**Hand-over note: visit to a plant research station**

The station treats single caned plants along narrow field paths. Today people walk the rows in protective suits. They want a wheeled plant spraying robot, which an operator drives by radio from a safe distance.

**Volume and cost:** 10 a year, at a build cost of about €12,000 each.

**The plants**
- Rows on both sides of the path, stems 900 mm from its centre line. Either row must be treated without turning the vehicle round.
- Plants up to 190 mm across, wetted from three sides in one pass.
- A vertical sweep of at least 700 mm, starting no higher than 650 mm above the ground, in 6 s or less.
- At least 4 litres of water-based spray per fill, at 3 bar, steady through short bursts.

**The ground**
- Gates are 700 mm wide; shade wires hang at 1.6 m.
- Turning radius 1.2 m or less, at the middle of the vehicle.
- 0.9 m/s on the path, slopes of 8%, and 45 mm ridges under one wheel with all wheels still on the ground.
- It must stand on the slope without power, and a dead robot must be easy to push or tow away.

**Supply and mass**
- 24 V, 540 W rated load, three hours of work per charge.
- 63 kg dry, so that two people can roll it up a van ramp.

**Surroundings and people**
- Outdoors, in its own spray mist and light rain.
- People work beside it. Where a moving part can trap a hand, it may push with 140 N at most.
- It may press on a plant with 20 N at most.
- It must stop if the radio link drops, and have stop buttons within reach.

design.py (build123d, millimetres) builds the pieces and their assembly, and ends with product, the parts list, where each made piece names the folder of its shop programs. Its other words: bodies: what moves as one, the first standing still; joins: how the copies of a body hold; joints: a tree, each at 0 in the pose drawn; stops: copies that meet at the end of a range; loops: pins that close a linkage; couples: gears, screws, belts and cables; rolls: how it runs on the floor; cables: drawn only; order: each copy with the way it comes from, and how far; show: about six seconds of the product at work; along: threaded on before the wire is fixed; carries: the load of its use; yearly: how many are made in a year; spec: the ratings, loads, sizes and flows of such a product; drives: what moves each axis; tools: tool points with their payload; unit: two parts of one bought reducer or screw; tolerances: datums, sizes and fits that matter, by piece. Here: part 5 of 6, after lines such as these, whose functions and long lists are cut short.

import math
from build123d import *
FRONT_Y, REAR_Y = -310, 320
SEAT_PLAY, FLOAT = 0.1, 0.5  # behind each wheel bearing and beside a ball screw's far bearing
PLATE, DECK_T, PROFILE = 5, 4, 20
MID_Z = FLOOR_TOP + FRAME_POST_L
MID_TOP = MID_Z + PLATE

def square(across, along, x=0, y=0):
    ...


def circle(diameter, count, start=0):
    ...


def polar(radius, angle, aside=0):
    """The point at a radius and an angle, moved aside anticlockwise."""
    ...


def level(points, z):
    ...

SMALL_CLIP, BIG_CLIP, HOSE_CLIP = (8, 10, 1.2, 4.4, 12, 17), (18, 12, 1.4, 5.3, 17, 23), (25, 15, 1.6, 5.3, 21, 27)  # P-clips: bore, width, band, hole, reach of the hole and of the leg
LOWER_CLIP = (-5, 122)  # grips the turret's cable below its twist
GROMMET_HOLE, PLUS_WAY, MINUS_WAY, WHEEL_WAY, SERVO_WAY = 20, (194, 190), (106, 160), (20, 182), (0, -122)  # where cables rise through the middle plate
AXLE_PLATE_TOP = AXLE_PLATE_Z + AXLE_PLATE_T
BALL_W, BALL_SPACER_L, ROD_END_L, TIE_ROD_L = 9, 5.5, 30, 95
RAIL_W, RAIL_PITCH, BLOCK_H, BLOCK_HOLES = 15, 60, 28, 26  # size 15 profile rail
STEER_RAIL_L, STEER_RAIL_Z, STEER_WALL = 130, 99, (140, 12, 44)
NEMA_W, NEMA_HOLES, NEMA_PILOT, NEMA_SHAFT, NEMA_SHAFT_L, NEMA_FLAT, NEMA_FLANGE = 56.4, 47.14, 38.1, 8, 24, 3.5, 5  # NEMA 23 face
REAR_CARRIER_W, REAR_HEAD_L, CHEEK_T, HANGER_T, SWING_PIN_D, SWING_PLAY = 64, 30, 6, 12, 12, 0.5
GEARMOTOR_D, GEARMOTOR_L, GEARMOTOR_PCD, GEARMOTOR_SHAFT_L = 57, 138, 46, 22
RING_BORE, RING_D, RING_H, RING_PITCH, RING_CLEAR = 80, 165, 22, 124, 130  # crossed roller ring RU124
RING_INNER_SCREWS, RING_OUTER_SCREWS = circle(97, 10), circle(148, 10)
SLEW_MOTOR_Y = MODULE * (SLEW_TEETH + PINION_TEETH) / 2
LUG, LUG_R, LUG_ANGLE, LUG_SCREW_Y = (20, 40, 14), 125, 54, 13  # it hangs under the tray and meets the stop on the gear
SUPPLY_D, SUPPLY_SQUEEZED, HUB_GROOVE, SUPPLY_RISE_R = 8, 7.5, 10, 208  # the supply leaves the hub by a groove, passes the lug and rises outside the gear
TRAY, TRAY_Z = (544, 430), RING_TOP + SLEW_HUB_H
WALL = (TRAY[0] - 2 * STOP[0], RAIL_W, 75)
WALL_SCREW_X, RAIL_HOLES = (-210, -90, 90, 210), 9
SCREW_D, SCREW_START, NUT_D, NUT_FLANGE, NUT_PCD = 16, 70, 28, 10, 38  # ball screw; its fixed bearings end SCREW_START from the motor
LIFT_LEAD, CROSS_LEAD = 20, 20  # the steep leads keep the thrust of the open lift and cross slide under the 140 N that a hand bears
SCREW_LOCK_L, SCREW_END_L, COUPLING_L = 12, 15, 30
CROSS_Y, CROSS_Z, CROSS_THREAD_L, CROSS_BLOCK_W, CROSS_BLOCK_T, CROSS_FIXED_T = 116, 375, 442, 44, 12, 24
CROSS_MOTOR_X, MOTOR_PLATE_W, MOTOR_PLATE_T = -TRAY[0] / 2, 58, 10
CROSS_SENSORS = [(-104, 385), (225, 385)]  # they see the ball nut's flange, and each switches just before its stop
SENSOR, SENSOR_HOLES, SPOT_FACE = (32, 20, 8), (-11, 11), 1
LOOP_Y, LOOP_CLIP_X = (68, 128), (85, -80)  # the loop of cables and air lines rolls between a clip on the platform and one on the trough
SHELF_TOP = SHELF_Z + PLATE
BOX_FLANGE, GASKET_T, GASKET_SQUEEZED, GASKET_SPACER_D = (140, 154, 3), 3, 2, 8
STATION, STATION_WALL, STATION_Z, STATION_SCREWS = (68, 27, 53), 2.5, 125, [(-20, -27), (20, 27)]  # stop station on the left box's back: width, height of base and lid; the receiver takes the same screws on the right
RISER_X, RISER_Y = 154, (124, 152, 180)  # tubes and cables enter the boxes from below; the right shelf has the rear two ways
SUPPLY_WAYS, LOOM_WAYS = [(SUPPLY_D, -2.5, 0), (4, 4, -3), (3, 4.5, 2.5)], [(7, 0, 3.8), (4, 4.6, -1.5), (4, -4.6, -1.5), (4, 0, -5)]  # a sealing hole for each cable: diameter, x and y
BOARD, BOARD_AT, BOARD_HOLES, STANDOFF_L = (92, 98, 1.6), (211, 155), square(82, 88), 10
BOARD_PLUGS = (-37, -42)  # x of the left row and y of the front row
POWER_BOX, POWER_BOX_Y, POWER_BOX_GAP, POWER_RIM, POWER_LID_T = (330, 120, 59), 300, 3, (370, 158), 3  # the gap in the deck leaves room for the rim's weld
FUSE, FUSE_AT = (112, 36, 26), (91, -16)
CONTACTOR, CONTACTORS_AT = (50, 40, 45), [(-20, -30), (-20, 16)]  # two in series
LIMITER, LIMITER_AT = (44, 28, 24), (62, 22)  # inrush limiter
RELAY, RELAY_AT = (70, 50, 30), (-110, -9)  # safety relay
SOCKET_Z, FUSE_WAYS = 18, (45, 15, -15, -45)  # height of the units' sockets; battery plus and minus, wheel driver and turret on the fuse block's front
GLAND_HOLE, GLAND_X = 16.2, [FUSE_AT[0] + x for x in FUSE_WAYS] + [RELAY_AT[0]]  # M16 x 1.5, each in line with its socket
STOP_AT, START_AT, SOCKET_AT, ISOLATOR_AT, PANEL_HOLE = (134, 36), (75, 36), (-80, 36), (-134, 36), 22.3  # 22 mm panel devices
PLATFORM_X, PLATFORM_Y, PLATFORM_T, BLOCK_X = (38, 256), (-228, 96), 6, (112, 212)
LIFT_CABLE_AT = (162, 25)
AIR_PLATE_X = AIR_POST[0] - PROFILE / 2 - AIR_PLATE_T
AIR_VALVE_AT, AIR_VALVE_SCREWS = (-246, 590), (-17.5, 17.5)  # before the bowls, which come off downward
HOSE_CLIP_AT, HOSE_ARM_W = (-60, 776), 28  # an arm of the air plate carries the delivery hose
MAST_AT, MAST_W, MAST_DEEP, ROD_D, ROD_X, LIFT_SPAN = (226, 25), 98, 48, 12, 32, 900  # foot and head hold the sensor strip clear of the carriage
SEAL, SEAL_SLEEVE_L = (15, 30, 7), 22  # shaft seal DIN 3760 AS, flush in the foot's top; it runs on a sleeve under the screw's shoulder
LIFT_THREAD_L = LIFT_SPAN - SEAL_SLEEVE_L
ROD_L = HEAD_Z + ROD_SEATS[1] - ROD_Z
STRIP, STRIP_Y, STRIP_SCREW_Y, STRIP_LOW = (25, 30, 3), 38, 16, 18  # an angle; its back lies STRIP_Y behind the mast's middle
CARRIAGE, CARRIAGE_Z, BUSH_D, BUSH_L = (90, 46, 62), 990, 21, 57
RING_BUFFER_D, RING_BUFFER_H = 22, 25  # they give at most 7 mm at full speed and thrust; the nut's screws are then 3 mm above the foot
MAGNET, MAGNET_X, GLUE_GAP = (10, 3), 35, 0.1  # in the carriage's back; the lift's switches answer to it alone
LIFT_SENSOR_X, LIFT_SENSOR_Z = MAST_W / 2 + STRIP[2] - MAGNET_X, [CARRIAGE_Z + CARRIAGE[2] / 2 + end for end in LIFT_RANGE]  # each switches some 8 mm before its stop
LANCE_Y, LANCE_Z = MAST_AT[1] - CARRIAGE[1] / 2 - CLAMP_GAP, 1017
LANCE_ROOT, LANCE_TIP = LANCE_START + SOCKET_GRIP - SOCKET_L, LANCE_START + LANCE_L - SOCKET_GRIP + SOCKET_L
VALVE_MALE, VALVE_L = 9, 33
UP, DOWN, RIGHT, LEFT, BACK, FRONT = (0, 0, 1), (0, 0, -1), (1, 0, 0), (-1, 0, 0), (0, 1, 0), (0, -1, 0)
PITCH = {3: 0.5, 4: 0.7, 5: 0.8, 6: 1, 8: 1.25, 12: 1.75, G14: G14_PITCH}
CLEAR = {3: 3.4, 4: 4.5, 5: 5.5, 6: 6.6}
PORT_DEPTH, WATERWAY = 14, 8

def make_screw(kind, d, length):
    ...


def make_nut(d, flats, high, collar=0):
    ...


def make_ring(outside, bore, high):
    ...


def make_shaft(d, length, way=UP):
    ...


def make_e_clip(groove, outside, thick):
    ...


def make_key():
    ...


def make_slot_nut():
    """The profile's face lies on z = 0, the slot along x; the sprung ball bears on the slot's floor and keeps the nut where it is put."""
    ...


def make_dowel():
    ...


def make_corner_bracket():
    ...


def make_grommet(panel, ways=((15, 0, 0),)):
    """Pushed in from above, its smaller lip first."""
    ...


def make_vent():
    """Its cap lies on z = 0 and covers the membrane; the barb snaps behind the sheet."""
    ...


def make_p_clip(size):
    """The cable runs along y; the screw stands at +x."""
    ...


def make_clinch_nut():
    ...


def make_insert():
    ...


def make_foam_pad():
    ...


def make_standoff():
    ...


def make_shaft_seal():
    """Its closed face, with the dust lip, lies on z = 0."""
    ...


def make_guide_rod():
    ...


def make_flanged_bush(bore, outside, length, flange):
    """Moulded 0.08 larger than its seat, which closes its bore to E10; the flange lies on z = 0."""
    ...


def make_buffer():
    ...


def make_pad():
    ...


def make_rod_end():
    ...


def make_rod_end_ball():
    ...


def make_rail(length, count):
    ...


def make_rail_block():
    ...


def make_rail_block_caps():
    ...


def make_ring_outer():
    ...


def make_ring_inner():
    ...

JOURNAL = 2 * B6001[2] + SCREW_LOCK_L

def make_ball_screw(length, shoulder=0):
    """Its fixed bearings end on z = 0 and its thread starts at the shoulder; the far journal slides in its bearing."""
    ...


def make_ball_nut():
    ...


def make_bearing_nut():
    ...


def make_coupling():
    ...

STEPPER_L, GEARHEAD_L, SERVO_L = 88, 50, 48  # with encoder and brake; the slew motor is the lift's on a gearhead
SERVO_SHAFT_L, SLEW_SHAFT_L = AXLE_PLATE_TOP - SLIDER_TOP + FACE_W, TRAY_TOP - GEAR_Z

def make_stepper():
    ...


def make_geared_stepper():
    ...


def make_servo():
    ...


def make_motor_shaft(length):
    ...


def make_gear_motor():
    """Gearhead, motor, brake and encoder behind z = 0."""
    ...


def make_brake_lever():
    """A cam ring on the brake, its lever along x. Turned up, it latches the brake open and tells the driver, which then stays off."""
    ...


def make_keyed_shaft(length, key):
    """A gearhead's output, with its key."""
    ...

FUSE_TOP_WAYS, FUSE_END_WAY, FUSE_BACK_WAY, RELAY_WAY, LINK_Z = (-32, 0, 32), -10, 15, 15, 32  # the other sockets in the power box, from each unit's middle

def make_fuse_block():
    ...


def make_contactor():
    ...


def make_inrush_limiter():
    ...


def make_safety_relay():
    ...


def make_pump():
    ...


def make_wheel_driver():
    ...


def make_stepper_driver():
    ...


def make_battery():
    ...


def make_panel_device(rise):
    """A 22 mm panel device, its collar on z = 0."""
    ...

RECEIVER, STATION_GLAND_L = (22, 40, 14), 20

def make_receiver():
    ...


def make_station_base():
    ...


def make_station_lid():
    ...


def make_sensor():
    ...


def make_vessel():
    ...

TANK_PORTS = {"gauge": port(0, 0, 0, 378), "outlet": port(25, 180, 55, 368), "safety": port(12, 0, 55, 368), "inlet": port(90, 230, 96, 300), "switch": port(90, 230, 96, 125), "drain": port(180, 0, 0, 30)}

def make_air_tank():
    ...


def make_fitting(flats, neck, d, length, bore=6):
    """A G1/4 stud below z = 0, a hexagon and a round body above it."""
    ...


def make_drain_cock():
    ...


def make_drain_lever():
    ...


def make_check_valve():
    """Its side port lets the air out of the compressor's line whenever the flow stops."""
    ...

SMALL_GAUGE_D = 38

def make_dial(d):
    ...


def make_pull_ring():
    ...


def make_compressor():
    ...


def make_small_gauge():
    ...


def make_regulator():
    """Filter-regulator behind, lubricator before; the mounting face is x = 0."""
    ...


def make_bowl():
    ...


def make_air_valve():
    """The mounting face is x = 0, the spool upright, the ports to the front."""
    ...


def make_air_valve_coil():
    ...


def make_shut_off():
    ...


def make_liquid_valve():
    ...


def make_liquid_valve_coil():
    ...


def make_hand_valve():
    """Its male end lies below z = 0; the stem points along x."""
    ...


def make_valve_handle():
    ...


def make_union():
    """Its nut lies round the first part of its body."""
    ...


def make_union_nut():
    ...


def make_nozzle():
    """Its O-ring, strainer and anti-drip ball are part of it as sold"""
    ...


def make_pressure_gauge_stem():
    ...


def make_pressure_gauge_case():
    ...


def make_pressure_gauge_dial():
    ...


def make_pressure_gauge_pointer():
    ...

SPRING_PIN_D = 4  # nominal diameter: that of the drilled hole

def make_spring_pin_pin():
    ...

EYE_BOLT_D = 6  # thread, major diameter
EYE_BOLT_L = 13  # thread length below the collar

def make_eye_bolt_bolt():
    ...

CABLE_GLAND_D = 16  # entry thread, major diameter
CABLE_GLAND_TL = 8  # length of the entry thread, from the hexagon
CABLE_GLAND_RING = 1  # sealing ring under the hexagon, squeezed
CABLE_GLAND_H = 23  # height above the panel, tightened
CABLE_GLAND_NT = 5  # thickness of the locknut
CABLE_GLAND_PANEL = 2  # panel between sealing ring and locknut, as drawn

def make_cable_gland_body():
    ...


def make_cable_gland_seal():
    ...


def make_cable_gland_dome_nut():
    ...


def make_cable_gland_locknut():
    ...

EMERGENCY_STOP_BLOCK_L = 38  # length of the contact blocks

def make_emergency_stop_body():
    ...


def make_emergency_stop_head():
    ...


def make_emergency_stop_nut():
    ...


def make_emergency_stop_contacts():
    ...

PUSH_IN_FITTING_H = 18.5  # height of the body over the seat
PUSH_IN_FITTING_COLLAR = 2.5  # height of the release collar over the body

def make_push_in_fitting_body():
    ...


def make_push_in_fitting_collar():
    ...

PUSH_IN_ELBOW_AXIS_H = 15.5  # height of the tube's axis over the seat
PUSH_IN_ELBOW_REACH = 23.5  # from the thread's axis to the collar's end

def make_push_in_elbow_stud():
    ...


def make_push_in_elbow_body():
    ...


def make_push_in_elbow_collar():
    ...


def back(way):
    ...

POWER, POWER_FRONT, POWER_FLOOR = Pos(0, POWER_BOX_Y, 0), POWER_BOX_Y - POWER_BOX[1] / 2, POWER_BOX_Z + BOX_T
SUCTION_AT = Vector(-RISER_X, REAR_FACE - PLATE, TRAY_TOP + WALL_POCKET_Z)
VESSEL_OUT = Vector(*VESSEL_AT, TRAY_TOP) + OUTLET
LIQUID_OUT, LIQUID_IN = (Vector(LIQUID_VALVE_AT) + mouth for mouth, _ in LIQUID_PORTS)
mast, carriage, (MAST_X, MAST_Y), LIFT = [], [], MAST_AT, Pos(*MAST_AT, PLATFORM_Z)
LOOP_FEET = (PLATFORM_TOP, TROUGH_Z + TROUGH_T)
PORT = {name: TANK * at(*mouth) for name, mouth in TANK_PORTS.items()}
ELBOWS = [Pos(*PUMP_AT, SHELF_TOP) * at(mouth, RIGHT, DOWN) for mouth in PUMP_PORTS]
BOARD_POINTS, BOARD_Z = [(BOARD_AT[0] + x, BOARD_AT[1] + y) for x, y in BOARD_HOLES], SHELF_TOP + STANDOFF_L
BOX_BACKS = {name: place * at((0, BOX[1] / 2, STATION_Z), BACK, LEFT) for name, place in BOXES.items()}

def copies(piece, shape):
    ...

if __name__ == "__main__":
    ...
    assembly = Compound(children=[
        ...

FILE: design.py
        *copies("Thin nut M6", make_nut(6, 10, 3)),  # Thin nut M6
        *copies("Lock nut M6", make_nut(6, 10, 5.2, 1.8)),  # Lock nut M6
        *copies("Lock nut M12", make_nut(12, 18, 10.8, 3.6)),  # Lock nut M12
        *copies("Lock nut M5", make_nut(5, 8, 4.7, 1.5)),  # Lock nut M5
        *copies("Washer M5", make_ring(10, 5.3, 1)),  # Washer M5
        *copies("Clinch nut M4", make_clinch_nut()),  # Clinch nut M4
        *copies("Insert", make_insert()),  # Insert
        *copies("Washer M12", make_ring(24, 13, 2.5)),  # Washer M12
        *copies("Sealing washer", make_ring(10, 5.3, 1)),  # Sealing washer
        *copies("Dowel", make_dowel()),  # Dowel
        *copies("Spring pin", make_spring_pin_pin()),  # Spring pin
        *copies("Tow eye", make_eye_bolt_bolt()),  # Tow eye
        *copies("Magnet", make_shaft(*MAGNET)),  # Magnet
        *copies("E-clip 9", make_e_clip(9, 18.5, 1.1)),  # E-clip 9
        *copies("Lift pad", make_pad()),  # Lift pad
        *copies("Slew pad", make_pad()),  # Slew pad
        *copies("Key", make_key()),  # Key
        *copies("Slot nut", make_slot_nut()),  # Slot nut
        *copies("Corner bracket", make_corner_bracket()),  # Corner bracket
        *copies("Grommet", make_grommet(PLATE)),  # Grommet
        *copies("Platform grommet", make_grommet(PLATFORM_T)),  # Platform grommet
        *copies("Supply grommet", make_grommet(PLATE, SUPPLY_WAYS)),  # Supply grommet
        *copies("Loom grommet", make_grommet(PLATE, LOOM_WAYS)),  # Loom grommet
        *copies("Box vent", make_vent()),  # Box vent
        *copies("Cable gland", make_cable_gland_body()),  # Cable gland
        *copies("Gland seal", make_cable_gland_seal()),  # Gland seal
        *copies("Gland dome nut", make_cable_gland_dome_nut()),  # Gland dome nut
        *copies("Gland nut", make_cable_gland_locknut()),  # Gland nut

        *copies("Gasket spacer", make_ring(GASKET_SPACER_D, CLEAR[4], GASKET_SQUEEZED)),  # Gasket spacer
        *copies("P-clip 18", make_p_clip(BIG_CLIP)),  # P-clip 18
        *copies("P-clip 25", make_p_clip(HOSE_CLIP)),  # P-clip 25
        *copies("P-clip 8", make_p_clip(SMALL_CLIP)),  # P-clip 8
        *copies("Foam pad", make_foam_pad()),  # Foam pad
        *copies("Standoff", make_standoff()),  # Standoff
        *copies("Rod end", make_rod_end()),  # Rod end
        *copies("Rod end ball", make_rod_end_ball()),  # Rod end ball
        *copies("Steering rail", make_rail(STEER_RAIL_L, 3)),  # Steering rail
        *copies("Cross rail", make_rail(WALL[0], RAIL_HOLES)),  # Cross rail
        *copies("Rail block", make_rail_block()),  # Rail block
        *copies("Rail block caps", make_rail_block_caps()),  # Rail block caps
        *copies("Swing bush", make_flanged_bush(SWING_PIN_D, SWING_PIN_D + 2, 9, 20)),  # Swing bush
        *copies("Swing buffer", make_buffer()),  # Swing buffer
        *copies("Lift buffer", make_ring(RING_BUFFER_D, ROD_D - 0.4, RING_BUFFER_H)),  # Lift buffer
        *copies("Slewing ring outer", make_ring_outer()),  # Slewing ring outer
        *copies("Slewing ring inner", make_ring_inner()),  # Slewing ring inner
        *copies("Cross screw", make_ball_screw(CROSS_THREAD_L)),  # Cross screw
        *copies("Cross nut", make_ball_nut()),  # Cross nut
        *copies("Lift screw", make_ball_screw(LIFT_THREAD_L, SEAL_SLEEVE_L)),  # Lift screw
        *copies("Lift nut", make_ball_nut()),  # Lift nut
        *copies("Bearing nut", make_bearing_nut()),  # Bearing nut
        *copies("Shaft seal", make_shaft_seal()),  # Shaft seal
        *copies("Coupling", make_coupling()),  # Coupling
        *copies("Guide rod", make_guide_rod()),  # Guide rod
        *copies("Ball bush", make_ring(BUSH_D, ROD_D + 0.04, BUSH_L)),  # Ball bush
        *copies("Steering servo", make_servo()),  # Steering servo
        *copies("Steering servo shaft", make_keyed_shaft(SERVO_SHAFT_L, 16)),  # Steering servo shaft
        *copies("Cross motor", make_stepper()),  # Cross motor
        *copies("Cross motor shaft", make_motor_shaft(NEMA_SHAFT_L)),  # Cross motor shaft
        *copies("Slew motor", make_geared_stepper()),  # Slew motor
        *copies("Slew motor shaft", make_keyed_shaft(SLEW_SHAFT_L, 18)),  # Slew motor shaft
        *copies("Lift motor", make_stepper()),  # Lift motor
        *copies("Lift motor shaft", make_motor_shaft(NEMA_SHAFT_L)),  # Lift motor shaft
        *copies("Wheel motor", make_gear_motor()),  # Wheel motor
        *copies("Wheel motor shaft", make_keyed_shaft(GEARMOTOR_SHAFT_L, 18)),  # Wheel motor shaft
        *copies("Brake lever", make_brake_lever()),  # Brake lever
        *copies("Battery", make_battery()),  # Battery
        *copies("Wheel driver", make_wheel_driver()),  # Wheel driver
        *copies("Contactor", make_contactor()),  # Contactor
        *copies("Inrush limiter", make_inrush_limiter()),  # Inrush limiter
        *copies("Safety relay", make_safety_relay()),  # Safety relay
        *copies("Fuse block", make_fuse_block()),  # Fuse block
        *copies("Stop button", make_emergency_stop_body()),  # Stop button
        *copies("Stop button head", make_emergency_stop_head()),  # Stop button head
        *copies("Stop button nut", make_emergency_stop_nut()),  # Stop button nut
        *copies("Stop button contacts", make_emergency_stop_contacts()),  # Stop button contacts
        *copies("Stop station", make_station_base()),  # Stop station
        *copies("Stop station lid", make_station_lid()),  # Stop station lid
        *copies("Stop station collar", make_emergency_stop_body()),  # Stop station collar
        *copies("Stop station head", make_emergency_stop_head()),  # Stop station head
        *copies("Isolator", make_panel_device(18)),  # Isolator
        *copies("Start button", make_panel_device(11)),  # Start button
        *copies("Charging socket", make_panel_device(6)),  # Charging socket
        *copies("Panel nut", make_nut(22, 27, 5)),  # Panel nut
        *copies("Limit switch", make_sensor()),  # Limit switch
        *copies("Lift switch", make_sensor()),  # Lift switch
        *copies("Stepper driver", make_stepper_driver()),  # Stepper driver
        *copies("Compressor", make_compressor()),  # Compressor
        *copies("Compressor gauge", make_small_gauge()),  # Compressor gauge
        *copies("Compressor dial", make_dial(SMALL_GAUGE_D)),  # Compressor dial
        *copies("Radio receiver", make_receiver()),  # Radio receiver
        *copies("Pump", make_pump()),  # Pump
        *copies("Liquid tank", make_vessel()),  # Liquid tank
        *copies("Liquid valve", make_liquid_valve()),  # Liquid valve
        *copies("Liquid valve coil", make_liquid_valve_coil()),  # Liquid valve coil
        *copies("Hand valve", make_hand_valve()),  # Hand valve
        *copies("Hand valve handle", make_valve_handle()),  # Hand valve handle
        *copies("Hose tail", make_fitting(20, 5, 25, 18, WATERWAY)),  # Hose tail
        *copies("Union", make_union()),  # Union
        *copies("Union nut", make_union_nut()),  # Union nut
        *copies("Nozzle", make_nozzle()),  # Nozzle
        *copies("Air tank", make_air_tank()),  # Air tank
        *copies("Tank gauge stem", make_pressure_gauge_stem()),  # Tank gauge stem
        *copies("Tank gauge case", make_pressure_gauge_case()),  # Tank gauge case
        *copies("Tank gauge dial", make_pressure_gauge_dial()),  # Tank gauge dial
        *copies("Tank gauge pointer", make_pressure_gauge_pointer()),  # Tank gauge pointer
        *copies("Safety valve", make_fitting(17, 8, 14, 38)),  # Safety valve
        *copies("Safety valve ring", make_pull_ring()),  # Safety valve ring
        *copies("Push-in fitting", make_push_in_fitting_body()),  # Push-in fitting
        *copies("Push-in collar", make_push_in_fitting_collar()),  # Push-in collar
        *copies("Liquid fitting", make_push_in_fitting_body()),  # Liquid fitting
        *copies("Liquid fitting collar", make_push_in_fitting_collar()),  # Liquid fitting collar
        *copies("Elbow stud", make_push_in_elbow_stud()),  # Elbow stud
        *copies("Elbow body", make_push_in_elbow_body()),  # Elbow body
        *copies("Elbow collar", make_push_in_elbow_collar()),  # Elbow collar
        *copies("Check valve", make_check_valve()),  # Check valve
        *copies("Pressure switch", make_fitting(17, 8, 20, 34, 3)),  # Pressure switch
        *copies("Drain cock", make_drain_cock()),  # Drain cock
        *copies("Drain cock lever", make_drain_lever()),  # Drain cock lever
        *copies("Regulator", make_regulator()),  # Regulator
        *copies("Regulator ring", make_ring(33, 26, 10)),  # Regulator ring
        *copies("Regulator dial", make_dial(SMALL_GAUGE_D)),  # Regulator dial
        *copies("Regulator bowl", make_bowl()),  # Regulator bowl
        *copies("Air valve", make_air_valve()),  # Air valve
        *copies("Air valve coil", make_air_valve_coil()),  # Air valve coil
        *copies("Shut-off valve", make_shut_off()),  # Shut-off valve
        *copies("Button screw M3x10", make_screw("Button screw", 3, 10)),  # Button screw M3x10
        *copies("Button screw M4x8", make_screw("Button screw", 4, 8)),  # Button screw M4x8
        *copies("Button screw M4x10", make_screw("Button screw", 4, 10)),  # Button screw M4x10
        *copies("Button screw M4x16", make_screw("Button screw", 4, 16)),  # Button screw M4x16
        *copies("Button screw M4x20", make_screw("Button screw", 4, 20)),  # Button screw M4x20
        *copies("Button screw M5x8", make_screw("Button screw", 5, 8)),  # Button screw M5x8
        *copies("Button screw M5x10", make_screw("Button screw", 5, 10)),  # Button screw M5x10
        *copies("Button screw M5x16", make_screw("Button screw", 5, 16)),  # Button screw M5x16
        *copies("Button screw M5x20", make_screw("Button screw", 5, 20)),  # Button screw M5x20
        *copies("Button screw M5x25", make_screw("Button screw", 5, 25)),  # Button screw M5x25
        *copies("Button screw M5x30", make_screw("Button screw", 5, 30)),  # Button screw M5x30
        *copies("Button screw M5x40", make_screw("Button screw", 5, 40)),  # Button screw M5x40
        *copies("Button screw M6x12", make_screw("Button screw", 6, 12)),  # Button screw M6x12
        *copies("Button screw M6x16", make_screw("Button screw", 6, 16)),  # Button screw M6x16
        *copies("Cap screw M3x6", make_screw("Cap screw", 3, 6)),  # Cap screw M3x6
        *copies("Cap screw M3x20", make_screw("Cap screw", 3, 20)),  # Cap screw M3x20
        *copies("Cap screw M4x8", make_screw("Cap screw", 4, 8)),  # Cap screw M4x8
        *copies("Cap screw M4x10", make_screw("Cap screw", 4, 10)),  # Cap screw M4x10
        *copies("Cap screw M4x12", make_screw("Cap screw", 4, 12)),  # Cap screw M4x12
        *copies("Cap screw M4x16", make_screw("Cap screw", 4, 16)),  # Cap screw M4x16
        *copies("Cap screw M4x20", make_screw("Cap screw", 4, 20)),  # Cap screw M4x20
        *copies("Cap screw M5x6", make_screw("Cap screw", 5, 6)),  # Cap screw M5x6
        *copies("Cap screw M5x10", make_screw("Cap screw", 5, 10)),  # Cap screw M5x10
        *copies("Cap screw M5x14", make_screw("Cap screw", 5, 14)),  # Cap screw M5x14
        *copies("Cap screw M5x20", make_screw("Cap screw", 5, 20)),  # Cap screw M5x20
        *copies("Cap screw M5x35", make_screw("Cap screw", 5, 35)),  # Cap screw M5x35
        *copies("Cap screw M5x80", make_screw("Cap screw", 5, 80)),  # Cap screw M5x80
        *copies("Cap screw M6x10", make_screw("Cap screw", 6, 10)),  # Cap screw M6x10
        *copies("Cap screw M6x16", make_screw("Cap screw", 6, 16)),  # Cap screw M6x16
        *copies("Cap screw M6x30", make_screw("Cap screw", 6, 30)),  # Cap screw M6x30
        *copies("Countersunk screw M4x10", make_screw("Countersunk screw", 4, 10)),  # Countersunk screw M4x10
        *copies("Countersunk screw M4x16", make_screw("Countersunk screw", 4, 16)),  # Countersunk screw M4x16
        *copies("Countersunk screw M5x16", make_screw("Countersunk screw", 5, 16)),  # Countersunk screw M5x16
        *copies("Countersunk screw M5x20", make_screw("Countersunk screw", 5, 20)),  # Countersunk screw M5x20
        *copies("Countersunk screw M5x40", make_screw("Countersunk screw", 5, 40)),  # Countersunk screw M5x40
        *copies("Set screw M4x6", make_screw("Set screw", 4, 6)),  # Set screw M4x6
        *copies("Set screw M5x8", make_screw("Set screw", 5, 8)),  # Set screw M5x8
    ])

# ======== The product
ALUMINIUM, EXTRUDED, SHEET, STAINLESS = "aluminium 6061-T6", "aluminium 6063-T6", "aluminium 5052-H32", "stainless steel 304"
A2 = {"material": STAINLESS, "finish": "stainless steel"}
WHEEL = "solid-tyred wheel 200 x 54, two-piece rim, steel hub with keyed bore 15, 100 kg"
ROD_END = "female rod end M6, right-hand, bore 6, 6.8 kN"
RAIL_BLOCK = "profile rail carriage 15, standard, 11.4 kN"
SLEWING_RING = "bolted crossed roller bearing 80 x 165 x 22, static 50.9 kN"
CROSS_SCREW = f"ball screw and nut 16 x {CROSS_LEAD}, thread {CROSS_THREAD_L} long, 5.4 kN"
LIFT_SCREW = f"ball screw and nut 16 x {LIFT_LEAD}, thread {LIFT_THREAD_L} long, 5.4 kN"
SERVO_UNIT = "sealed geared servo 24 V 30 W, 8 N m, 12 mm keyed shaft for 600 N radial, absolute encoder, RS-485"
SLEW_MOTOR = "sealed closed-loop stepper motor NEMA 23, IP65 with shaft seal, 24 V 2 A, 0.4 N m, with 5:1 planetary gearhead, 12 mm keyed shaft for 300 N radial, multi-turn absolute encoder, 1 N m power-off brake"
CROSS_MOTOR = "sealed closed-loop stepper motor NEMA 23, IP65 with shaft seal, 24 V 2 A, 0.4 N m, encoder, 0.25 N m power-off brake"
LIFT_MOTOR = "sealed closed-loop stepper motor NEMA 23, IP65 with shaft seal, 24 V 2 A, 0.4 N m, encoder, 1 N m power-off brake"
WHEEL_MOTOR = "brushless planetary gear motor 57 mm, IP65, 24 V 150 W, 40:1, 100 rpm, encoder, power-off brake with latching hand release and its switch"
STOP_BUTTON = "emergency stop button 22 mm, 40 mm head, twist release, 2 NC, IP65"
GLAND = "cable gland M16 x 1.5, cable 4.5 to 10 mm, nylon, IP68"
STOP_STATION = "emergency stop station 68 x 68, 40 mm head, 2 NC, IP65, with cable gland"
COMPRESSOR_UNIT = "air compressor 24 V 72 W, 8 bar"
SMALL_GAUGE_UNIT = "small pressure gauge 38, 0 to 10 bar, M8 x 1 below"
LIQUID_VALVE_UNIT = "solenoid valve 2/2, G1/4, brass, FKM, 24 V 8 W, closed at rest"
HAND_VALVE = "mini ball valve G1/4, male to female, wing handle, 15 bar"
UNION, DRAIN_COCK = "swivel union G1/4 male to male, with hand nut", "drain cock G1/4, with lever"
TANK_GAUGE = "pressure gauge 63, 0 to 16 bar, G1/4 below"
PUSH_IN = "push-in pneumatic fitting G1/4, 8 mm tube, straight, 10 bar"
LIQUID_PUSH_IN = "push-in fitting for water G1/4, 8 mm tube, straight, FKM seals, 10 bar"
ELBOW = "push-in elbow for water and air G1/4, 8 mm tube, swivelling, FKM seals, 10 bar"
SAFETY_VALVE = "safety valve G1/4, 10 bar, hand lift"
AIR_SET = "air service unit, filter-regulator-lubricator, 0.5 to 6 bar, 8 mm tube"
AIR_VALVE_UNIT = "pneumatic solenoid valve 3/2, 8 mm tube, 24 V 3 W, closed at rest"


def made(folder, material=ALUMINIUM, finish="aluminium"):
    return {"folder": folder, "material": material, "finish": finish}


def bought(name, material, finish, grams, threads=()):
    return {"bought": name, "material": material, "finish": finish, "grams": grams, **({"threads": threads} if threads else {})}


def female(d, mouths, way, depth, pitch=None):
    return [{"male": False, "d": d, "pitch": pitch or PITCH[d], "from": list(p), "to": list(Vector(p) + Vector(way) * depth)} for p in mouths]


def male(d, start, way, length, pitch=None):
    return [{**thread, "male": True} for thread in female(d, [start], way, length, pitch)]


def hinge(name, on, moves, point, axis, **more):
    return {"name": name, "type": "hinge", "on": on, "moves": moves, "at": list(point), "axis": list(axis), **more}


def slider(name, on, moves, point, axis, travel):
    return {"name": name, "type": "slide", "on": on, "moves": moves, "at": list(point), "axis": list(axis), "range": travel}


def cable(d, finish, *through):
    """Each point: body, place and direction."""
    return {"d": d, "finish": finish, "through": [[body, list(point), list(way)] for body, point, way in through]}


C, T, P = "chassis", "turret", "platform"
HOSE_END = VALVE_L + 18
TANK_OUT, TANK_IN, TANK_SWITCH = ((PORT[name] * Pos(0, 0, length)).position for name, length in (("outlet", 21), ("inlet", 34), ("switch", 34)))
SIDE_PORT = TANK_PORTS["inlet"][1]


def over(start, end, height, radius):
    """A loop inside the right box, from a grommet up and down onto a plug of the board."""
    start, end, top = Vector(*start, SHELF_TOP), Vector(*end, SHELF_TOP), Vector(0, 0, height)
    way = (end - start).normalized()
    flank = start + way * max(2 * radius, (end - start).length)
    return ((T, start - (0, 0, PLATE + 4), UP), (T, start + top, UP), (T, (start + flank) / 2 + top + (0, 0, (flank - start).length / 2), tuple(way)), (T, flank + top, DOWN), (T, (end.X, end.Y, PLUG_TOP), DOWN))


def rolling(out, up):
    """One line of the rolling loop, from the platform's clip to the trough's; out and up are its place in the bundle."""
    (near, far), (x, post), (low, high) = LOOP_Y, LOOP_CLIP_X, [foot + BIG_CLIP[0] / 2 + BIG_CLIP[2] + up for foot in LOOP_FEET]
    bend, radius = x + BIG_CLIP[1] / 2 + 2, (far - near) / 2 + out
    return ((P, (x - 8, near - out, low), RIGHT), (P, (bend, near - out, low), RIGHT), (P, (bend + radius, (near + far) / 2, high - 1), (0, 1, 0.1)), (P, (bend, far + out, high), LEFT),
            (T, (post + 8, far + out, high), LEFT), (T, (post - 8, far + out, high), LEFT))


def along_rear(dy, dz):
    """One line of the loom that runs behind the slew motor."""
    return (T, (-50, 206 + dy, 352 + dz), RIGHT), (T, (60, 206 + dy, 352 + dz), RIGHT)


def into_box(dy, dz, riser):
    """From the loom up to its hole in the loom's grommet."""
    return *along_rear(dy, dz), (T, (122, 187 + dy, 366 + dz), (1, -0.15, 0.5)), (T, (*riser, 416), UP)


def under_tray(radius, z, rise=0):
    """A point of the supply cable on its way out from the hub; rise is its slope."""
    return T, (*polar(radius, LUG_ANGLE), z), (*polar(1, LUG_ANGLE), rise)


def in_power_box(xy, dx, dy, z, way):
    """A point of a lead, from the middle of a unit or control at xy and from the box's floor."""
    return C, (xy[0] + dx, POWER_BOX_Y + xy[1] + dy, POWER_FLOOR + z), way


def from_gland(k):
    """From its socket in the power box out through a gland."""
    socket = RELAY_AT[1] - RELAY[1] / 2 if k == len(FUSE_WAYS) else FUSE_AT[1] - FUSE[1] / 2
    return [(C, (GLAND_X[k], y, POWER_FLOOR + SOCKET_Z), FRONT) for y in (POWER_BOX_Y + socket, POWER_FRONT - CABLE_GLAND_H)]


def onto_fuse_block(k, aside):
    """A lead that comes over the contactors and drops into the fuse block's top."""
    return [in_power_box(FUSE_AT, FUSE_TOP_WAYS[k] + dx, FUSE[1] / 4 + dy, FUSE[2] + dz, way) for dx, dy, dz, way in ((-27, 0.2 * aside, 27, (1, -aside / 100, 0)), (0, 0, 0, DOWN))]


def rising(xy):
    """Through a grommet of the middle plate."""
    return (C, (*xy, MID_Z - 3), UP), (C, (*xy, MID_TOP + 2), UP)


def backward(points):
    return [(body, point, back(way)) for body, point, way in reversed(points)]


BLACK, RED, PLUG_X, PLUG_Y, PLUG_TOP = "black rubber", "red rubber", BOARD_AT[0] + BOARD_PLUGS[0], BOARD_AT[1] + BOARD_PLUGS[1], BOARD_Z + 12
SUPPLY_UP, STATION_UP, RECEIVER_UP = ((RISER_X + x, RISER_Y[1] + y) for _, x, y in SUPPLY_WAYS)
DRIVER_UP, COMPRESSOR_UP, AIR_VALVE_UP, LIQUID_VALVE_UP = ((RISER_X + x, RISER_Y[2] + y) for _, x, y in LOOM_WAYS)
SUPPLY_Z, SUPPLY_RISE = TRAY_Z - SUPPLY_D / 2, polar(SUPPLY_RISE_R, LUG_ANGLE)
PUSH_IN_L = PUSH_IN_FITTING_H + PUSH_IN_FITTING_COLLAR
PUMP_OUT, PUMP_IN, PUMP_AIR = ((place * Pos(PUSH_IN_ELBOW_REACH, 0, PUSH_IN_ELBOW_AXIS_H)).position for place in ELBOWS)
STATION_OUT = (BOX_BACKS["left"] * Pos(0, -STATION[0] / 2 - STATION_GLAND_L, STATION[1] / 2)).position
RECEIVER_OUT = (BOX_BACKS["right"] * Pos(0, -RECEIVER[1] / 2, RECEIVER[2] / 2)).position
HOSE_HELD = Vector(AIR_PLATE_X - HOSE_CLIP[0] / 2 - HOSE_CLIP[2], *HOSE_CLIP_AT)
AIR_VALVE_Y = AIR_VALVE_AT[0]
CONTACTOR_1, CONTACTOR_2, CONTACTOR_END, CONTROL_Z = *CONTACTORS_AT, CONTACTOR[0] / 2, 35
LIFT_SENSOR_Y = MAST_Y + STRIP_Y - STRIP[2] - SENSOR[2] / 2
# Supply rails and their loads:
#   24 V, 30 A: battery > main fuse > key isolator > first contactor > second contactor > inrush limiter > switched plus. The limiter fills the drivers' capacitors at 10 A and then passes all.
#     These lie in the power box with the safety relay and the fuse block, which also carries the minus bar, the RS-485 bus and the stop loop.
#   24 V, 3 A fuse: isolator > safety relay; of its three contacts, one feeds each contactor's coil, and the third the wheel driver's enable and the wheel brakes' supply.
#   Stop loop, two channels: safety relay > stop button on the power box > stop station on the turret > the board's watchdog relay > safety relay.
#     Either button, or a silent controller, takes the power from all drives: the brakes close and the valves shut. Only the start button brings it back, with the loop closed.
#     The start button is in series with both contactors' mirror contacts: if one has welded, the other still cuts, and the robot does not start again.
#     The controller keeps the watchdog relay closed while the radio answers. It senses switched plus, and asks for the bus too only once that has been on for 2 s.
#   24 V, 2 A fuse: isolator > turntable > the board's 5 V converter (1 A) > microcontroller, RS-485 transceiver and radio receiver. It is ahead of the contactors and shares no fuse with a motor.
#   29 V, 10 A fuse: charging socket > main fuse > battery.
#   24 V, 2 x 10 A peak: switched plus > wheel driver > each wheel motor with its encoder and brake; 2 A and the bus from the driver's servo output > steering servo.
#     Without power, a lever on each motor opens its brake, and the robot is pushed or towed by its eyes; the levers' switches, in the motors' cables, keep the driver off meanwhile.
#   24 V, 10 A fuse, with the bus: switched plus > turntable > controller board > stepper driver (5.5 A) > slew, cross and lift motors, each with its encoder and brake. The two limit switches and the two lift switches go to the stepper driver.
#     The controller reads each axis's load from the driver, and stops and backs off at 15 N on the fork above the running load. The wheels run only with the cross slide drawn back.
#   24 V, 7.5 A fuse on the board: transistor > compressor 3 A, which starts against a vented line. 1 A fuse: transistors > liquid valve 0.35 A, air valve 0.13 A. The pressure switch goes to a board input.
# Each line is one sheathed cable with all its cores; plugs, ties and the loop's spiral wrap are not drawn
CABLES = [
    cable(SUPPLY_D, RED, *from_gland(0), (C, (GLAND_X[0] + 27, PLUS_WAY[1], 217), RIGHT), *backward(rising(PLUS_WAY)), (C, (155, 172, 138), (-1, -0.5, 0)), (C, (70, 115, 135), (-1, -0.9, 0)), (C, (35, 53, 135), FRONT)),  # battery plus
    cable(SUPPLY_D, BLACK, *from_gland(1), (C, (MINUS_WAY[0], MINUS_WAY[1] + 27, 217), FRONT), *backward(rising(MINUS_WAY)), (C, (76, 150, 150), (-1, -0.3, 0)), (C, (0, 118, 138), (-1, -0.7, -0.1)), (C, (-35, 53, 135), FRONT)),  # battery minus
    cable(SUPPLY_D, BLACK, *from_gland(2), (C, (86, 125, 200), (0.4, -1, -0.1)), (C, (130, -20, 196), FRONT), (C, (95, -160, 208), FRONT)),  # wheel driver
    cable(SUPPLY_D, BLACK, *from_gland(4), (C, (-134, 60, 196), FRONT), (C, (-95, -160, 208), FRONT)),  # wheel driver's enable and brake supply
    cable(8, BLACK, in_power_box(ISOLATOR_AT, 6, -8, CONTROL_Z + 5, (0.6, -0.8, 0.2)), in_power_box(CONTACTOR_2, -CONTACTOR_END, -12, 53, RIGHT), *onto_fuse_block(1, 11)),  # isolator, out and back
    cable(5, BLACK, in_power_box(SOCKET_AT, 10, 0, CONTROL_Z + 8, (1, -0.3, 0.3)), in_power_box(CONTACTOR_2, 0, 4, 53, (1, -0.1, 0)), in_power_box(FUSE_AT, -35, 31, 54, (1, -0.2, 0)), *onto_fuse_block(2, 45)),  # charging socket
    cable(6, BLACK, in_power_box(RELAY_AT, 0, -RELAY_WAY, RELAY[2], UP), in_power_box(RELAY_AT, 23, -RELAY_WAY, 53, RIGHT), *onto_fuse_block(0, -20)),  # safety relay: supply, stop loop and enable
    cable(5, RED, in_power_box(FUSE_AT, -FUSE[0] / 2, FUSE_END_WAY, SOCKET_Z, LEFT), in_power_box(CONTACTOR_1, CONTACTOR_END, 0, SOCKET_Z, LEFT)),  # from the isolator to the first contactor
    cable(5, RED, in_power_box(CONTACTOR_1, -CONTACTOR_END, 0, LINK_Z, LEFT), in_power_box(CONTACTOR_1, -CONTACTOR_END - 23, 23, LINK_Z, BACK), in_power_box(CONTACTOR_2, -CONTACTOR_END, 0, LINK_Z, RIGHT)),  # on to the second
    cable(5, RED, in_power_box(CONTACTOR_2, CONTACTOR_END, 0, SOCKET_Z, RIGHT), in_power_box(LIMITER_AT, -LIMITER[0] / 2, 0, SOCKET_Z, RIGHT)),  # on to the inrush limiter
    cable(5, RED, in_power_box(LIMITER_AT, LIMITER[0] / 2, 0, SOCKET_Z, RIGHT), in_power_box(FUSE_AT, FUSE_BACK_WAY, FUSE[1] / 2, SOCKET_Z, FRONT)),  # switched plus
    *[cable(4, BLACK, in_power_box(RELAY_AT, RELAY[0] / 2, side * RELAY_WAY, SOCKET_Z, RIGHT), in_power_box(xy, -CONTACTOR_END, 0, SOCKET_Z, RIGHT)) for side, xy in zip((-1, 1), CONTACTORS_AT)],  # coils and mirror contacts
    cable(4, BLACK, in_power_box(STOP_AT, -EMERGENCY_STOP_BLOCK_L / 2, 5, 25, LEFT), in_power_box(START_AT, -15, 16, 14, LEFT), in_power_box(RELAY_AT, 20, 61, 14, LEFT), in_power_box(RELAY_AT, -RELAY_WAY, RELAY[1] / 2, SOCKET_Z, FRONT)),  # stop button
    cable(4, BLACK, in_power_box(START_AT, -10, 0, CONTROL_Z, LEFT), in_power_box(CONTACTOR_2, 10, 27, 22, LEFT), in_power_box(RELAY_AT, 42, 52, 20, LEFT), in_power_box(RELAY_AT, RELAY_WAY, RELAY[1] / 2, SOCKET_Z, FRONT)),  # start button
    *[cable(7, BLACK, ("rear axle", (s * 43, REAR_Y, 126), UP), (C, (s * 50, 292, 152), (s * 0.15, -1, 0)), (C, (s * 30, 208, 152), (-s * 0.35, -1, 0)), *rising((s * WHEEL_WAY[0], WHEEL_WAY[1])), (C, (s * 24, 154, 218), (s * 0.2, -1, 0)),
            (C, (s * 100, 10, 214), FRONT), (C, (s * 62, -160, 208), FRONT)) for s in (1, -1)],  # wheel motors, encoders, brakes and release switches
    cable(5, BLACK, (C, (0, -189, AXLE_PLATE_TOP + SERVO_L / 2), BACK), (C, (0, -150, 153), (0, 1, 0.3)), *rising(SERVO_WAY), (C, (0, -142, 208), FRONT), (C, (0, -160, 208), FRONT)),  # steering servo
    cable(SUPPLY_D, BLACK, *from_gland(3), (C, (GLAND_X[3], 165, 200), (0, -1, -0.3)), (C, (LOWER_CLIP[0] + 8, LOWER_CLIP[1], 193.2), LEFT), (C, (LOWER_CLIP[0] - 8, LOWER_CLIP[1], 193.2), LEFT), (C, (-72, 30, 200), FRONT), (C, (0, -62, 210), RIGHT),
          (C, (58, -8, 218), (-0.2, 1, 0.4)), (C, (18, 15, 250), (-1, -0.4, 0.8)), (T, (0, 0, SUPPLY_Z - 28), UP), under_tray(28, SUPPLY_Z), under_tray(138, SUPPLY_Z), under_tray(SUPPLY_RISE_R - 26, 304), (T, (*SUPPLY_RISE, 330), UP),
          (T, (*SUPPLY_RISE, 340), UP), (T, (*SUPPLY_UP, 430), UP), *over(SUPPLY_UP, (PLUG_X, 140), 70, 27)),  # supplies, bus and stop loop: a slack turn under the turntable takes up its twist
    cable(7, BLACK, (T, (-174, 185, 352), RIGHT), (T, (-130, 186, 352), RIGHT), *into_box(3.8, 0, DRIVER_UP), *over(DRIVER_UP, (PLUG_X, 169), 65, 24)),  # stepper driver
    cable(4, BLACK, (T, (174, 182, 422), LEFT), (T, (*COMPRESSOR_UP, 440), UP), *over(COMPRESSOR_UP, (PLUG_X, 187), 45, 14)),  # compressor
    cable(6, BLACK, (T, (-174, 185, 378), RIGHT), (T, (-95, 180, 420), (1, 0, 1)), (T, (-NEMA_W / 2, SLEW_MOTOR_Y, 458), RIGHT)),  # slew motor, encoder and brake
    cable(6, BLACK, (T, (-236, 182, 392), LEFT), (T, (-275, 182, 392), LEFT), (T, (-328, 157, 433), (-0.6, -1, 0.2)), (T, (CROSS_MOTOR_X + 12 - STEPPER_L, CROSS_Y, 403), DOWN)),  # cross motor, encoder and brake
    cable(6, BLACK, (P, (198, 25, 359), LEFT), (P, (*LIFT_CABLE_AT, 395), UP), (P, (*LIFT_CABLE_AT, 444), UP), (P, (140, 24, 466), LEFT), (P, (77, 19, 449.4), LEFT), (P, (55, 41, 449.4), BACK), *rolling(5, -2),
          (T, (-120, 166, 428), (-0.3, 0.8, -1)), (T, (-174, 165, 398), LEFT)),  # lift motor, encoder and brake
    cable(3, BLACK, (T, (-174, 165, 378), RIGHT), (T, (-143, 150, 392), (0, -1, 0.3)), (T, (-143, 110, 396), FRONT), (T, (-120, 87, 385), RIGHT)),  # left limit switch
    cable(3, BLACK, (T, (-174, 165, 352), RIGHT), (T, (-136, 166, 375), (0, -0.2, 1)), (T, (-139, 150, 393), FRONT), (T, (-139, 108, 404), FRONT), (T, (-115, 85, 400), RIGHT), (T, (140, 85, 398), RIGHT), (T, (CROSS_SENSORS[1][0] - SENSOR[0] / 2, 87, 385), RIGHT)),  # right limit switch
    cable(3, BLACK, (P, (266, LIFT_SENSOR_Y, LIFT_SENSOR_Z[1] - 16), DOWN), (P, (270, 58, 1300), DOWN), (P, (270, 58, 660), DOWN), (P, (266, LIFT_SENSOR_Y, LIFT_SENSOR_Z[0] + 16), DOWN)),  # upper lift switch
    cable(4, BLACK, (P, (251, LIFT_SENSOR_Y, LIFT_SENSOR_Z[0]), LEFT), (P, (180, 58, 548), (-1, -0.1, -0.9)), (P, (77, 19, 454.8), LEFT), (P, (55, 41, 454.8), BACK), *rolling(5, 3.4),
          (T, (-118, 160, 454), (-0.2, 1, -0.5)), (T, (-140, 186, 424), (-1, 0.3, -0.6)), (T, (-174, 185, 416), LEFT)),  # lift switches
    cable(4, BLACK, (P, (24, AIR_VALVE_Y + 14, 525), BACK), (P, (28, -110, 484), (0.05, 1, -0.4)), (P, (41, -20, 453), BACK), (P, (42, 40, 451.4), BACK), *rolling(-6.6, 0), (T, (-138, 121, 434), (-0.1, 0.1, -1)), (T, (-104, 176, 364), (0.6, 1, -0.5)),
          *into_box(-1.5, 4.6, AIR_VALVE_UP), *over(AIR_VALVE_UP, (184, PLUG_Y), 45, 14)),  # air valve and pressure switch
    cable(3, BLACK, (P, TANK_SWITCH, SIDE_PORT), (P, (48, -234, 548), (-0.1, -0.2, -1)), (P, (48, -240, 506), DOWN), (P, (36, -243, 494), LEFT), (P, (24, AIR_VALVE_Y, 512), UP)),  # pressure switch

    cable(4, BLACK, (T, (-296, 59, 470), BACK), (T, (-294, 180, 453), (0.6, 1, -0.9)), (T, (-265, 221, 431), (1, 0.1, -0.7)), (T, (-130, 218, 362), (1, 0, -0.6)), (T, (-90, 206, 344), (1, -0.3, 0)),
          *into_box(-5, 0, LIQUID_VALVE_UP), *over(LIQUID_VALVE_UP, (196, PLUG_Y), 30, 14)),  # liquid valve
    cable(4, BLACK, (T, STATION_OUT, DOWN), (T, (-196, 238, 480), DOWN), (T, (-130, 222, 384), (1, -0.2, -0.6)), *along_rear(0, 10), (T, (127, 158, 373), (1, -0.9, -0.1)), (T, (*STATION_UP, 450), UP),
          *over(STATION_UP, (208, PLUG_Y), 45, 14)),  # stop station
    cable(3, BLACK, (T, RECEIVER_OUT, DOWN), (T, (196, 237, 490), DOWN), (T, (176, 222, 450), (-1, -1, -0.3)), (T, (167, 190, 444), FRONT), (T, (*RECEIVER_UP, 464), UP), *over(RECEIVER_UP, (221, 196), 30, 10)),  # radio receiver
    # Air: compressor > unloading check valve > tank > shut-off > regulator > air valve > pump
    cable(8, "clear", (T, (174, 164, 392), LEFT), (T, (40, 206, 404), (-1, -0.1, 0.3)), (T, (-76, 208, 403), (-1, 0, 0.2)), (T, (-126, 162, 433), (0.3, -1, 0.4)), *backward(rolling(-2, -4)), (P, (48, 40, 447.4), FRONT), (P, (48, -30, 456), (-0.1, -1, 0.3)),
          (P, (-25, -170, 535), (-0.8, -1, 0.1)), (P, (16, -305, 650), (-0.2, -0.4, 1)), (P, TANK_IN, back(SIDE_PORT))),
    cable(8, "clear", (P, TANK_OUT, TANK_PORTS["outlet"][1]), (P, (59, -151, 875), (-0.4, -1, 0)), (P, (47, -190, 826), DOWN)),
    cable(8, "clear", (P, (47, -171, 796), BACK), (P, (51, -119, 777), (0, 1, -0.5)), (P, (34, -97, 741), (-0.7, -0.2, -1)), (P, (15, -132, 718), FRONT)),
    cable(8, "clear", (P, (15, -244, 718), FRONT), (P, (4, -312, 662), (0.4, -0.2, -1)), (P, (26, AIR_VALVE_Y - 26.5, 599), BACK)),
    cable(8, "clear", (P, (26, AIR_VALVE_Y - 26.5, 581), FRONT), (P, (-5, -310, 566), (-1, -0.1, -0.5)), (P, (-45, -220, 550), (0.2, 1, 0.3)), (P, (46, -20, 470), (0.15, 1, -0.3)), (P, (48, 40, 455.4), BACK), *rolling(-2, 4),
          (T, (-144, 149, 440), (-0.4, 1, 0)), (T, (-RISER_X, RISER_Y[2], 472), UP), (T, PUMP_AIR, UP)),
    # Liquid: tank > pump > solenoid valve > hand valve > hose > hand valve > lance
    cable(8, "clear", (T, VESSEL_OUT - (PUSH_IN_L, 0, 0), LEFT), (T, (-RISER_X, 40, 360), BACK), (T, SUCTION_AT - (0, 0, 3), BACK), (T, (-RISER_X, 120, 360), BACK), (T, (-RISER_X, RISER_Y[1], 394), UP),
          (T, (-RISER_X, RISER_Y[1], 478), UP), (T, PUMP_IN, UP)),
    cable(8, "clear", (T, PUMP_OUT, DOWN), (T, (-RISER_X, RISER_Y[0], 470), DOWN), (T, (-190, RISER_Y[0], 434), LEFT), (T, (-260, RISER_Y[0], 432), LEFT), (T, LIQUID_IN + (0, PUSH_IN_L, 0), FRONT)),
    # The delivery hose is held at its tails and in the clip; its other points only give the bow of the two free lengths
    cable(25, "#dfe3ee plastic", (T, LIQUID_OUT - (0, HOSE_END, 0), FRONT), (T, (-292, -189, 441), (0.6, -1, 0.4)), (P, (-154, -216, 606), (0.5, 1, 0.8)), (P, (-101, -129, 648), (1, 0.7, 0.4)),
          (P, HOSE_HELD - (0, 0, 8), UP), (P, HOSE_HELD + (0, 0, 8), UP), (P, (-9, -10, 857), (-0.3, 1, 0.3)), (P, (-80, 199, 872), (0, 0.8, 1)), (P, (-30, 196, 976), (0.9, -1, 0.7)),
          (P, (24, 46, 977), (0.5, -1, 0.5)), ("carriage", (LANCE_ROOT - HOSE_END, LANCE_Y, LANCE_Z), RIGHT)),
]

product = {
    "name": "Wheeled plant spraying robot",
    "yearly": 10,
    "pieces": {
        "Floor plate": made("floor_plate"),
        "Middle plate": made("middle_plate"),
        "Deck": made("deck"),
        "Round post": made("round_post"),
        "Axle plate": made("axle_plate"),
        "Knuckle": made("knuckle"),
        "Steering arm": made("steering_arm"),
        "Steering wall": made("steering_wall"),
        "Slider plate": made("slider_plate"),
        "Wheel spacer": made("wheel_spacer"),
        "Rear carrier": made("rear_carrier"),
        "Swing cheek": made("swing_cheek"),
        "Swing hanger": made("swing_hanger"),
        "Base plate": made("base_plate"),
        "Slew gear": made("slew_gear"),
        "Slew hub": made("slew_hub"),
        "Slew stop": made("slew_stop"),
        "Slew lug": made("slew_lug"),
        "Tray": made("tray"),
        "Front wall": made("front_wall"),
        "Rear wall": made("rear_wall"),
        "Rail stop": made("rail_stop"),
        "Cross fixed block": made("cross_fixed_block"),
        "Cross end block": made("cross_end_block"),
        "Cross motor plate": made("cross_motor_plate"),
        "Nut bracket": made("nut_bracket"),
        "Bearing cover": made("bearing_cover"),
        "Left shelf": made("left_shelf"),
        "Right shelf": made("right_shelf"),
        "Valve plate": made("valve_plate"),
        "Platform": made("platform"),
        "Air plate": made("air_plate"),
        "Mast foot": made("mast_foot"),
        "Mast head": made("mast_head"),
        "Mast cap": made("mast_cap"),
        "Mast bracket": made("mast_bracket"),
        "Carriage": made("carriage"),
        "Frame post": made("frame_post", EXTRUDED),
        "Cross bar": made("cross_bar", EXTRUDED),
        "Side bar": made("side_bar", EXTRUDED),
        "Shelf post": made("shelf_post", EXTRUDED),
        "Air post": made("air_post", EXTRUDED),
        "Sensor strip": made("sensor_strip", EXTRUDED),
        "Side panel": made("side_panel", SHEET),
        "Battery strap": made("battery_strap", SHEET),
        "Box shell": made("box_shell", SHEET, "#1d2026 paint"),
        "Box lid": made("box_lid", SHEET, "#1d2026 paint"),
        "Box flange": made("box_flange", SHEET, "#1d2026 paint"),
        "Box gasket": made("box_gasket", "foam", "black rubber"),
        "Loop trough": made("loop_trough", SHEET),
        "Kingpin": made("kingpin", STAINLESS, "stainless steel"),
        "Ball spacer": made("ball_spacer", STAINLESS, "stainless steel"),
        "Front bearing spacer": made("front_bearing_spacer", STAINLESS, "stainless steel"),
        "Rear bearing spacer": made("rear_bearing_spacer", STAINLESS, "stainless steel"),
        "Front axle": made("front_axle", STAINLESS, "stainless steel"),
        "Rear axle": made("rear_axle", STAINLESS, "stainless steel"),
        "Swing pin": made("swing_pin", STAINLESS, "stainless steel"),
        "Lance tube": made("lance_tube", STAINLESS, "stainless steel"),
        "Lance socket": made("lance_socket", STAINLESS, "stainless steel"),
        "Fork tee": made("fork_tee", STAINLESS, "stainless steel"),
        "Fork arm": made("fork_arm", STAINLESS, "stainless steel"),
        "Centre pipe": made("centre_pipe", STAINLESS, "stainless steel"),
        "End plug": made("end_plug", STAINLESS, "stainless steel"),
        "Nozzle boss": made("nozzle_boss", STAINLESS, "stainless steel"),
        "Rack": made("rack", "steel C45", "zinc steel"),
        "Pinion": made("pinion", "steel C45", "zinc steel"),
        "Lance clamp": made("lance_clamp", finish="#1f4a2c paint"),
        "Pinion guard": made("pinion_guard", "PETG", "black plastic"),
        "Controller board": made("controller_board", "FR4", "green plastic"),
        "Mast angle": made("mast_angle"),
        "Seal sleeve": made("seal_sleeve", STAINLESS, "stainless steel"),
        "Power box shell": made("power_box_shell", SHEET),
        "Power box floor": made("power_box_floor", SHEET),
        "Power box rim": made("power_box_rim", SHEET),
        "Power box gasket": made("power_box_gasket", "foam", "black rubber"),
        "Power box lid": made("power_box_lid", SHEET),
        "Mudguard": made("mudguard", SHEET),
        "Mudguard spacer": made("mudguard_spacer"),
        "Tyre": bought(WHEEL, "rubber", "black rubber", 520),
        "Wheel dish": bought(WHEEL, "PA6-GF30", "#15151a plastic", 330),
        "Wheel spokes": bought(WHEEL, "aluminium", "#8d9296 paint", 170),
        "Bearing 6202 outer ring": {"bought": "BEARING 6202"},
        "Bearing 6202 inner ring": {"bought": "BEARING 6202"},
        "Bearing 6001 outer ring": {"bought": "BEARING 6001"},
        "Bearing 6001 inner ring": {"bought": "BEARING 6001"},
        "Bearing 6000 outer ring": {"bought": "BEARING 6000"},
        "Bearing 6000 inner ring": {"bought": "BEARING 6000"},
        "Tie rod": {"bought": "ROD M6x95"},
        "Thin nut M6": {"bought": "ISO4035 M6"},
        "Lock nut M6": {"bought": "ISO7040 M6"},
        "Lock nut M12": {"bought": "ISO7040 M12"},
        "Lock nut M5": {"bought": "ISO7040 M5"},
        "Washer M5": {"bought": "ISO7089 M5"},
        "Clinch nut M4": {"bought": "CLINCH M4"},
        "Insert": {"bought": "INSERT M4x6"},
        "Washer M12": {"bought": "ISO7089 M12"},
        "Sealing washer": {"bought": "NYLON M5"},
        "Dowel": {"bought": "ISO2338 4x12"},
        "Spring pin": bought("slotted spring pin ISO 8752 4 x 30, heavy duty, 11.24 kN", "spring steel", "blackened steel", 1.77),
        "Tow eye": bought("eye bolt M6, 75 kg, steel C15E, zinc-plated", "forged steel C15E", "zinc steel", 45, male(EYE_BOLT_D, (0, 0, 0), DOWN, EYE_BOLT_L)),
        "Magnet": {"bought": "MAGNET 10x3"},
        "E-clip 9": {"bought": "DIN6799 9"},
        "Lift pad": {"bought": "FOOT 10x3"},
        "Slew pad": {"bought": "FOOT 10x3"},
        "Key": bought("parallel key DIN6885 A 5 x 5 x 16, steel C45", "steel C45", "bright steel", 2.9),
        "Slot nut": bought("T-slot nut for profile 20, slot 6, M5, with sprung ball", "steel", "zinc steel", 3.4, female(5, [(0, 0, -0.5)], DOWN, 4.3)),
        "Corner bracket": bought("cast corner bracket 20 x 20 x 17 for profile 20", "aluminium A380", "aluminium", 6),
        "Grommet": bought("cable grommet, bore 15, hole 20, 5 mm panel", "rubber", "black rubber", 2.2),
        "Platform grommet": bought("cable grommet, bore 15, hole 20, 6 mm panel", "rubber", "black rubber", 2.4),
        "Supply grommet": bought("slit sealing grommet for three cables, hole 20, 5 mm panel", "rubber", "black rubber", 3.2),
        "Loom grommet": bought("slit sealing grommet for four cables, hole 20, 5 mm panel", "rubber", "black rubber", 3.2),
        "Box vent": bought("snap-in membrane vent, hole 6, IP67", "PA6", "grey plastic", 0.3),
        "Cable gland": bought(GLAND, "pa6", "grey plastic", 3.3, male(CABLE_GLAND_D, (0, 0, CABLE_GLAND_RING), DOWN, CABLE_GLAND_TL, 1.5)),
        "Gland seal": bought(GLAND, "rubber", "black rubber", 1),
        "Gland dome nut": bought(GLAND, "pa6", "grey plastic", 2.1),
        "Gland nut": bought(GLAND, "pa6", "grey plastic", 1.3, female(CABLE_GLAND_D, [(0, 0, -CABLE_GLAND_PANEL)], DOWN, CABLE_GLAND_NT, 1.5)),
        "Gasket spacer": bought("aluminium round spacer M4 x 2, plain, outside 8", "aluminium", "aluminium", 0.2),
        "P-clip 18": bought("nylon cable clamp 18 mm, 12 wide, M5", "PA6", "black plastic", 1.8),
        "P-clip 25": bought("nylon hose clamp 25 mm, 15 wide, M5", "PA6", "black plastic", 3.2),
        "P-clip 8": bought("nylon cable clamp 8 mm, 10 wide, M4", "PA6", "black plastic", 0.7),
        "Foam pad": bought("self-adhesive EPDM foam pad 25 x 120 x 6", "foam", "black rubber", 2.5),
        "Standoff": bought("hexagon standoff M3 x 10, male-female, brass", "brass", "brass", 2, female(3, [(0, 0, STANDOFF_L)], DOWN, 7) + male(3, (0, 0, 0), DOWN, PLATE)),
        "Rod end": bought(ROD_END, "steel", "zinc steel", 19.6, female(6, [(0, 0, -ROD_END_L)], UP, 12)),
        "Rod end ball": bought(ROD_END, "bearing steel", "chrome", 5.4),
        "Steering rail": bought("profile rail 15, 130 long", "bearing steel", "ground steel", 185),
        "Cross rail": bought("profile rail 15, 524 long", "bearing steel", "ground steel", 760),
        "Rail block": bought(RAIL_BLOCK, "bearing steel", "blackened steel", 170, female(4, level(square(BLOCK_HOLES, BLOCK_HOLES), BLOCK_H), DOWN, 5)),
        "Rail block caps": bought(RAIL_BLOCK, "acetal (POM)", "#2f6b35 plastic", 10),
        "Swing bush": bought("flanged plain bush 12 x 14 x 9, flange 20, plastic", "acetal (POM)", "grey plastic", 0.8),
        "Swing buffer": bought("rubber buffer 25 x 30, M6 female", "rubber", "black rubber", 24, female(6, [(0, 0, 0)], DOWN, 9)),
        "Lift buffer": bought("rubber bump stop 22 x 25 for a 12 mm shaft", "rubber", "black rubber", 8),
        "Slewing ring outer": bought(SLEWING_RING, "bearing steel", "ground steel", 1500),
        "Slewing ring inner": bought(SLEWING_RING, "bearing steel", "ground steel", 1110, female(5, level(RING_INNER_SCREWS, RING_H), DOWN, RING_H)),
        "Cross screw": bought(CROSS_SCREW, "bearing steel", "bright steel", 720, male(SCREW_D, (0, 0, 0), UP, CROSS_THREAD_L - FLOAT, CROSS_LEAD) + male(12, (0, 0, -JOURNAL), UP, SCREW_LOCK_L, 1)),
        "Cross nut": bought(CROSS_SCREW, "bearing steel", "grey steel", 241, female(SCREW_D, [(0, 0, NUT_FLANGE)], DOWN, 57, CROSS_LEAD)),
        "Lift screw": bought(LIFT_SCREW, "bearing steel", "bright steel", 1376, male(SCREW_D, (0, 0, SEAL_SLEEVE_L), UP, LIFT_THREAD_L - FLOAT, LIFT_LEAD) + male(12, (0, 0, -JOURNAL), UP, SCREW_LOCK_L, 1)),
        "Lift nut": bought(LIFT_SCREW, "bearing steel", "grey steel", 241, female(SCREW_D, [(0, 0, NUT_FLANGE)], DOWN, 57, LIFT_LEAD)),
        "Bearing nut": bought("self-locking bearing nut M12 x 1", "steel", "blackened steel", 12, female(12, [(0, 0, 0)], UP, 10, 1)),
        "Shaft seal": bought("rotary shaft seal 15 x 30 x 7, type AS, nbr", "rubber NBR", "black rubber", 7),
        "Coupling": bought("clamp coupling 25 x 30, bores 8 and 10, 3 N m", "aluminium", "aluminium", 32),
        "Guide rod": bought(f"hardened, ground and chromed shaft 12 h6 x {ROD_L}, cross-drilled {SPRING_PIN_D} at both ends", "hardened shaft steel", "grey steel", 818),
        "Ball bush": bought("linear ball bush 12 x 21 x 57, long, 657 N", "bearing steel", "ground steel", 80),
        "Steering servo": bought(SERVO_UNIT, "aluminium", "black paint", 480),
        "Steering servo shaft": bought(SERVO_UNIT, "steel", "bright steel", 36),
        "Cross motor": bought(CROSS_MOTOR, "steel", "black paint", 900),
        "Cross motor shaft": bought(CROSS_MOTOR, "steel", "bright steel", 20),
        "Slew motor": bought(SLEW_MOTOR, "steel", "black paint", 1700),
        "Slew motor shaft": bought(SLEW_MOTOR, "steel", "bright steel", 47),
        "Lift motor": bought(LIFT_MOTOR, "steel", "black paint", 950),
        "Lift motor shaft": bought(LIFT_MOTOR, "steel", "bright steel", 20),
        "Wheel motor": bought(WHEEL_MOTOR, "steel", "black paint", 1650, female(5, level(circle(GEARMOTOR_PCD, 4), 0), DOWN, 12)),
        "Wheel motor shaft": bought(WHEEL_MOTOR, "steel", "bright steel", 45),
        "Brake lever": bought(WHEEL_MOTOR, "steel", "red paint", 43),
        "Battery": bought("LiFePO4 battery 24 V 20 Ah with protection circuit and thermistor, 40 A", "ABS", "black plastic", 4600),
        "Wheel driver": bought("sealed dual brushless motor driver 24 V 2 x 20 A, IP67 with sealed plugs, RS-485, with enable input, separate brake supply and servo output", "aluminium", "black paint", 650),
        "Contactor": bought("DC contactor 24 V 50 A, with NC mirror contact and coil suppressor", "PA6", "black plastic", 140),
        "Inrush limiter": bought("electronic DC inrush limiter 24 V 40 A, soft start at 10 A, in a flanged case", "aluminium", "black paint", 50),
        "Safety relay": bought("two-channel safety relay 24 V with monitored start and feedback loop, 3 NO contacts of 6 A, in a flanged case", "PA6", "red plastic", 130),
        "Fuse block": bought("fuse and terminal block 32 V 40 A, with blade fuses of 30, 10, 10, 3 and 2 A, minus bar and signal ways", "PA6", "black plastic", 135),
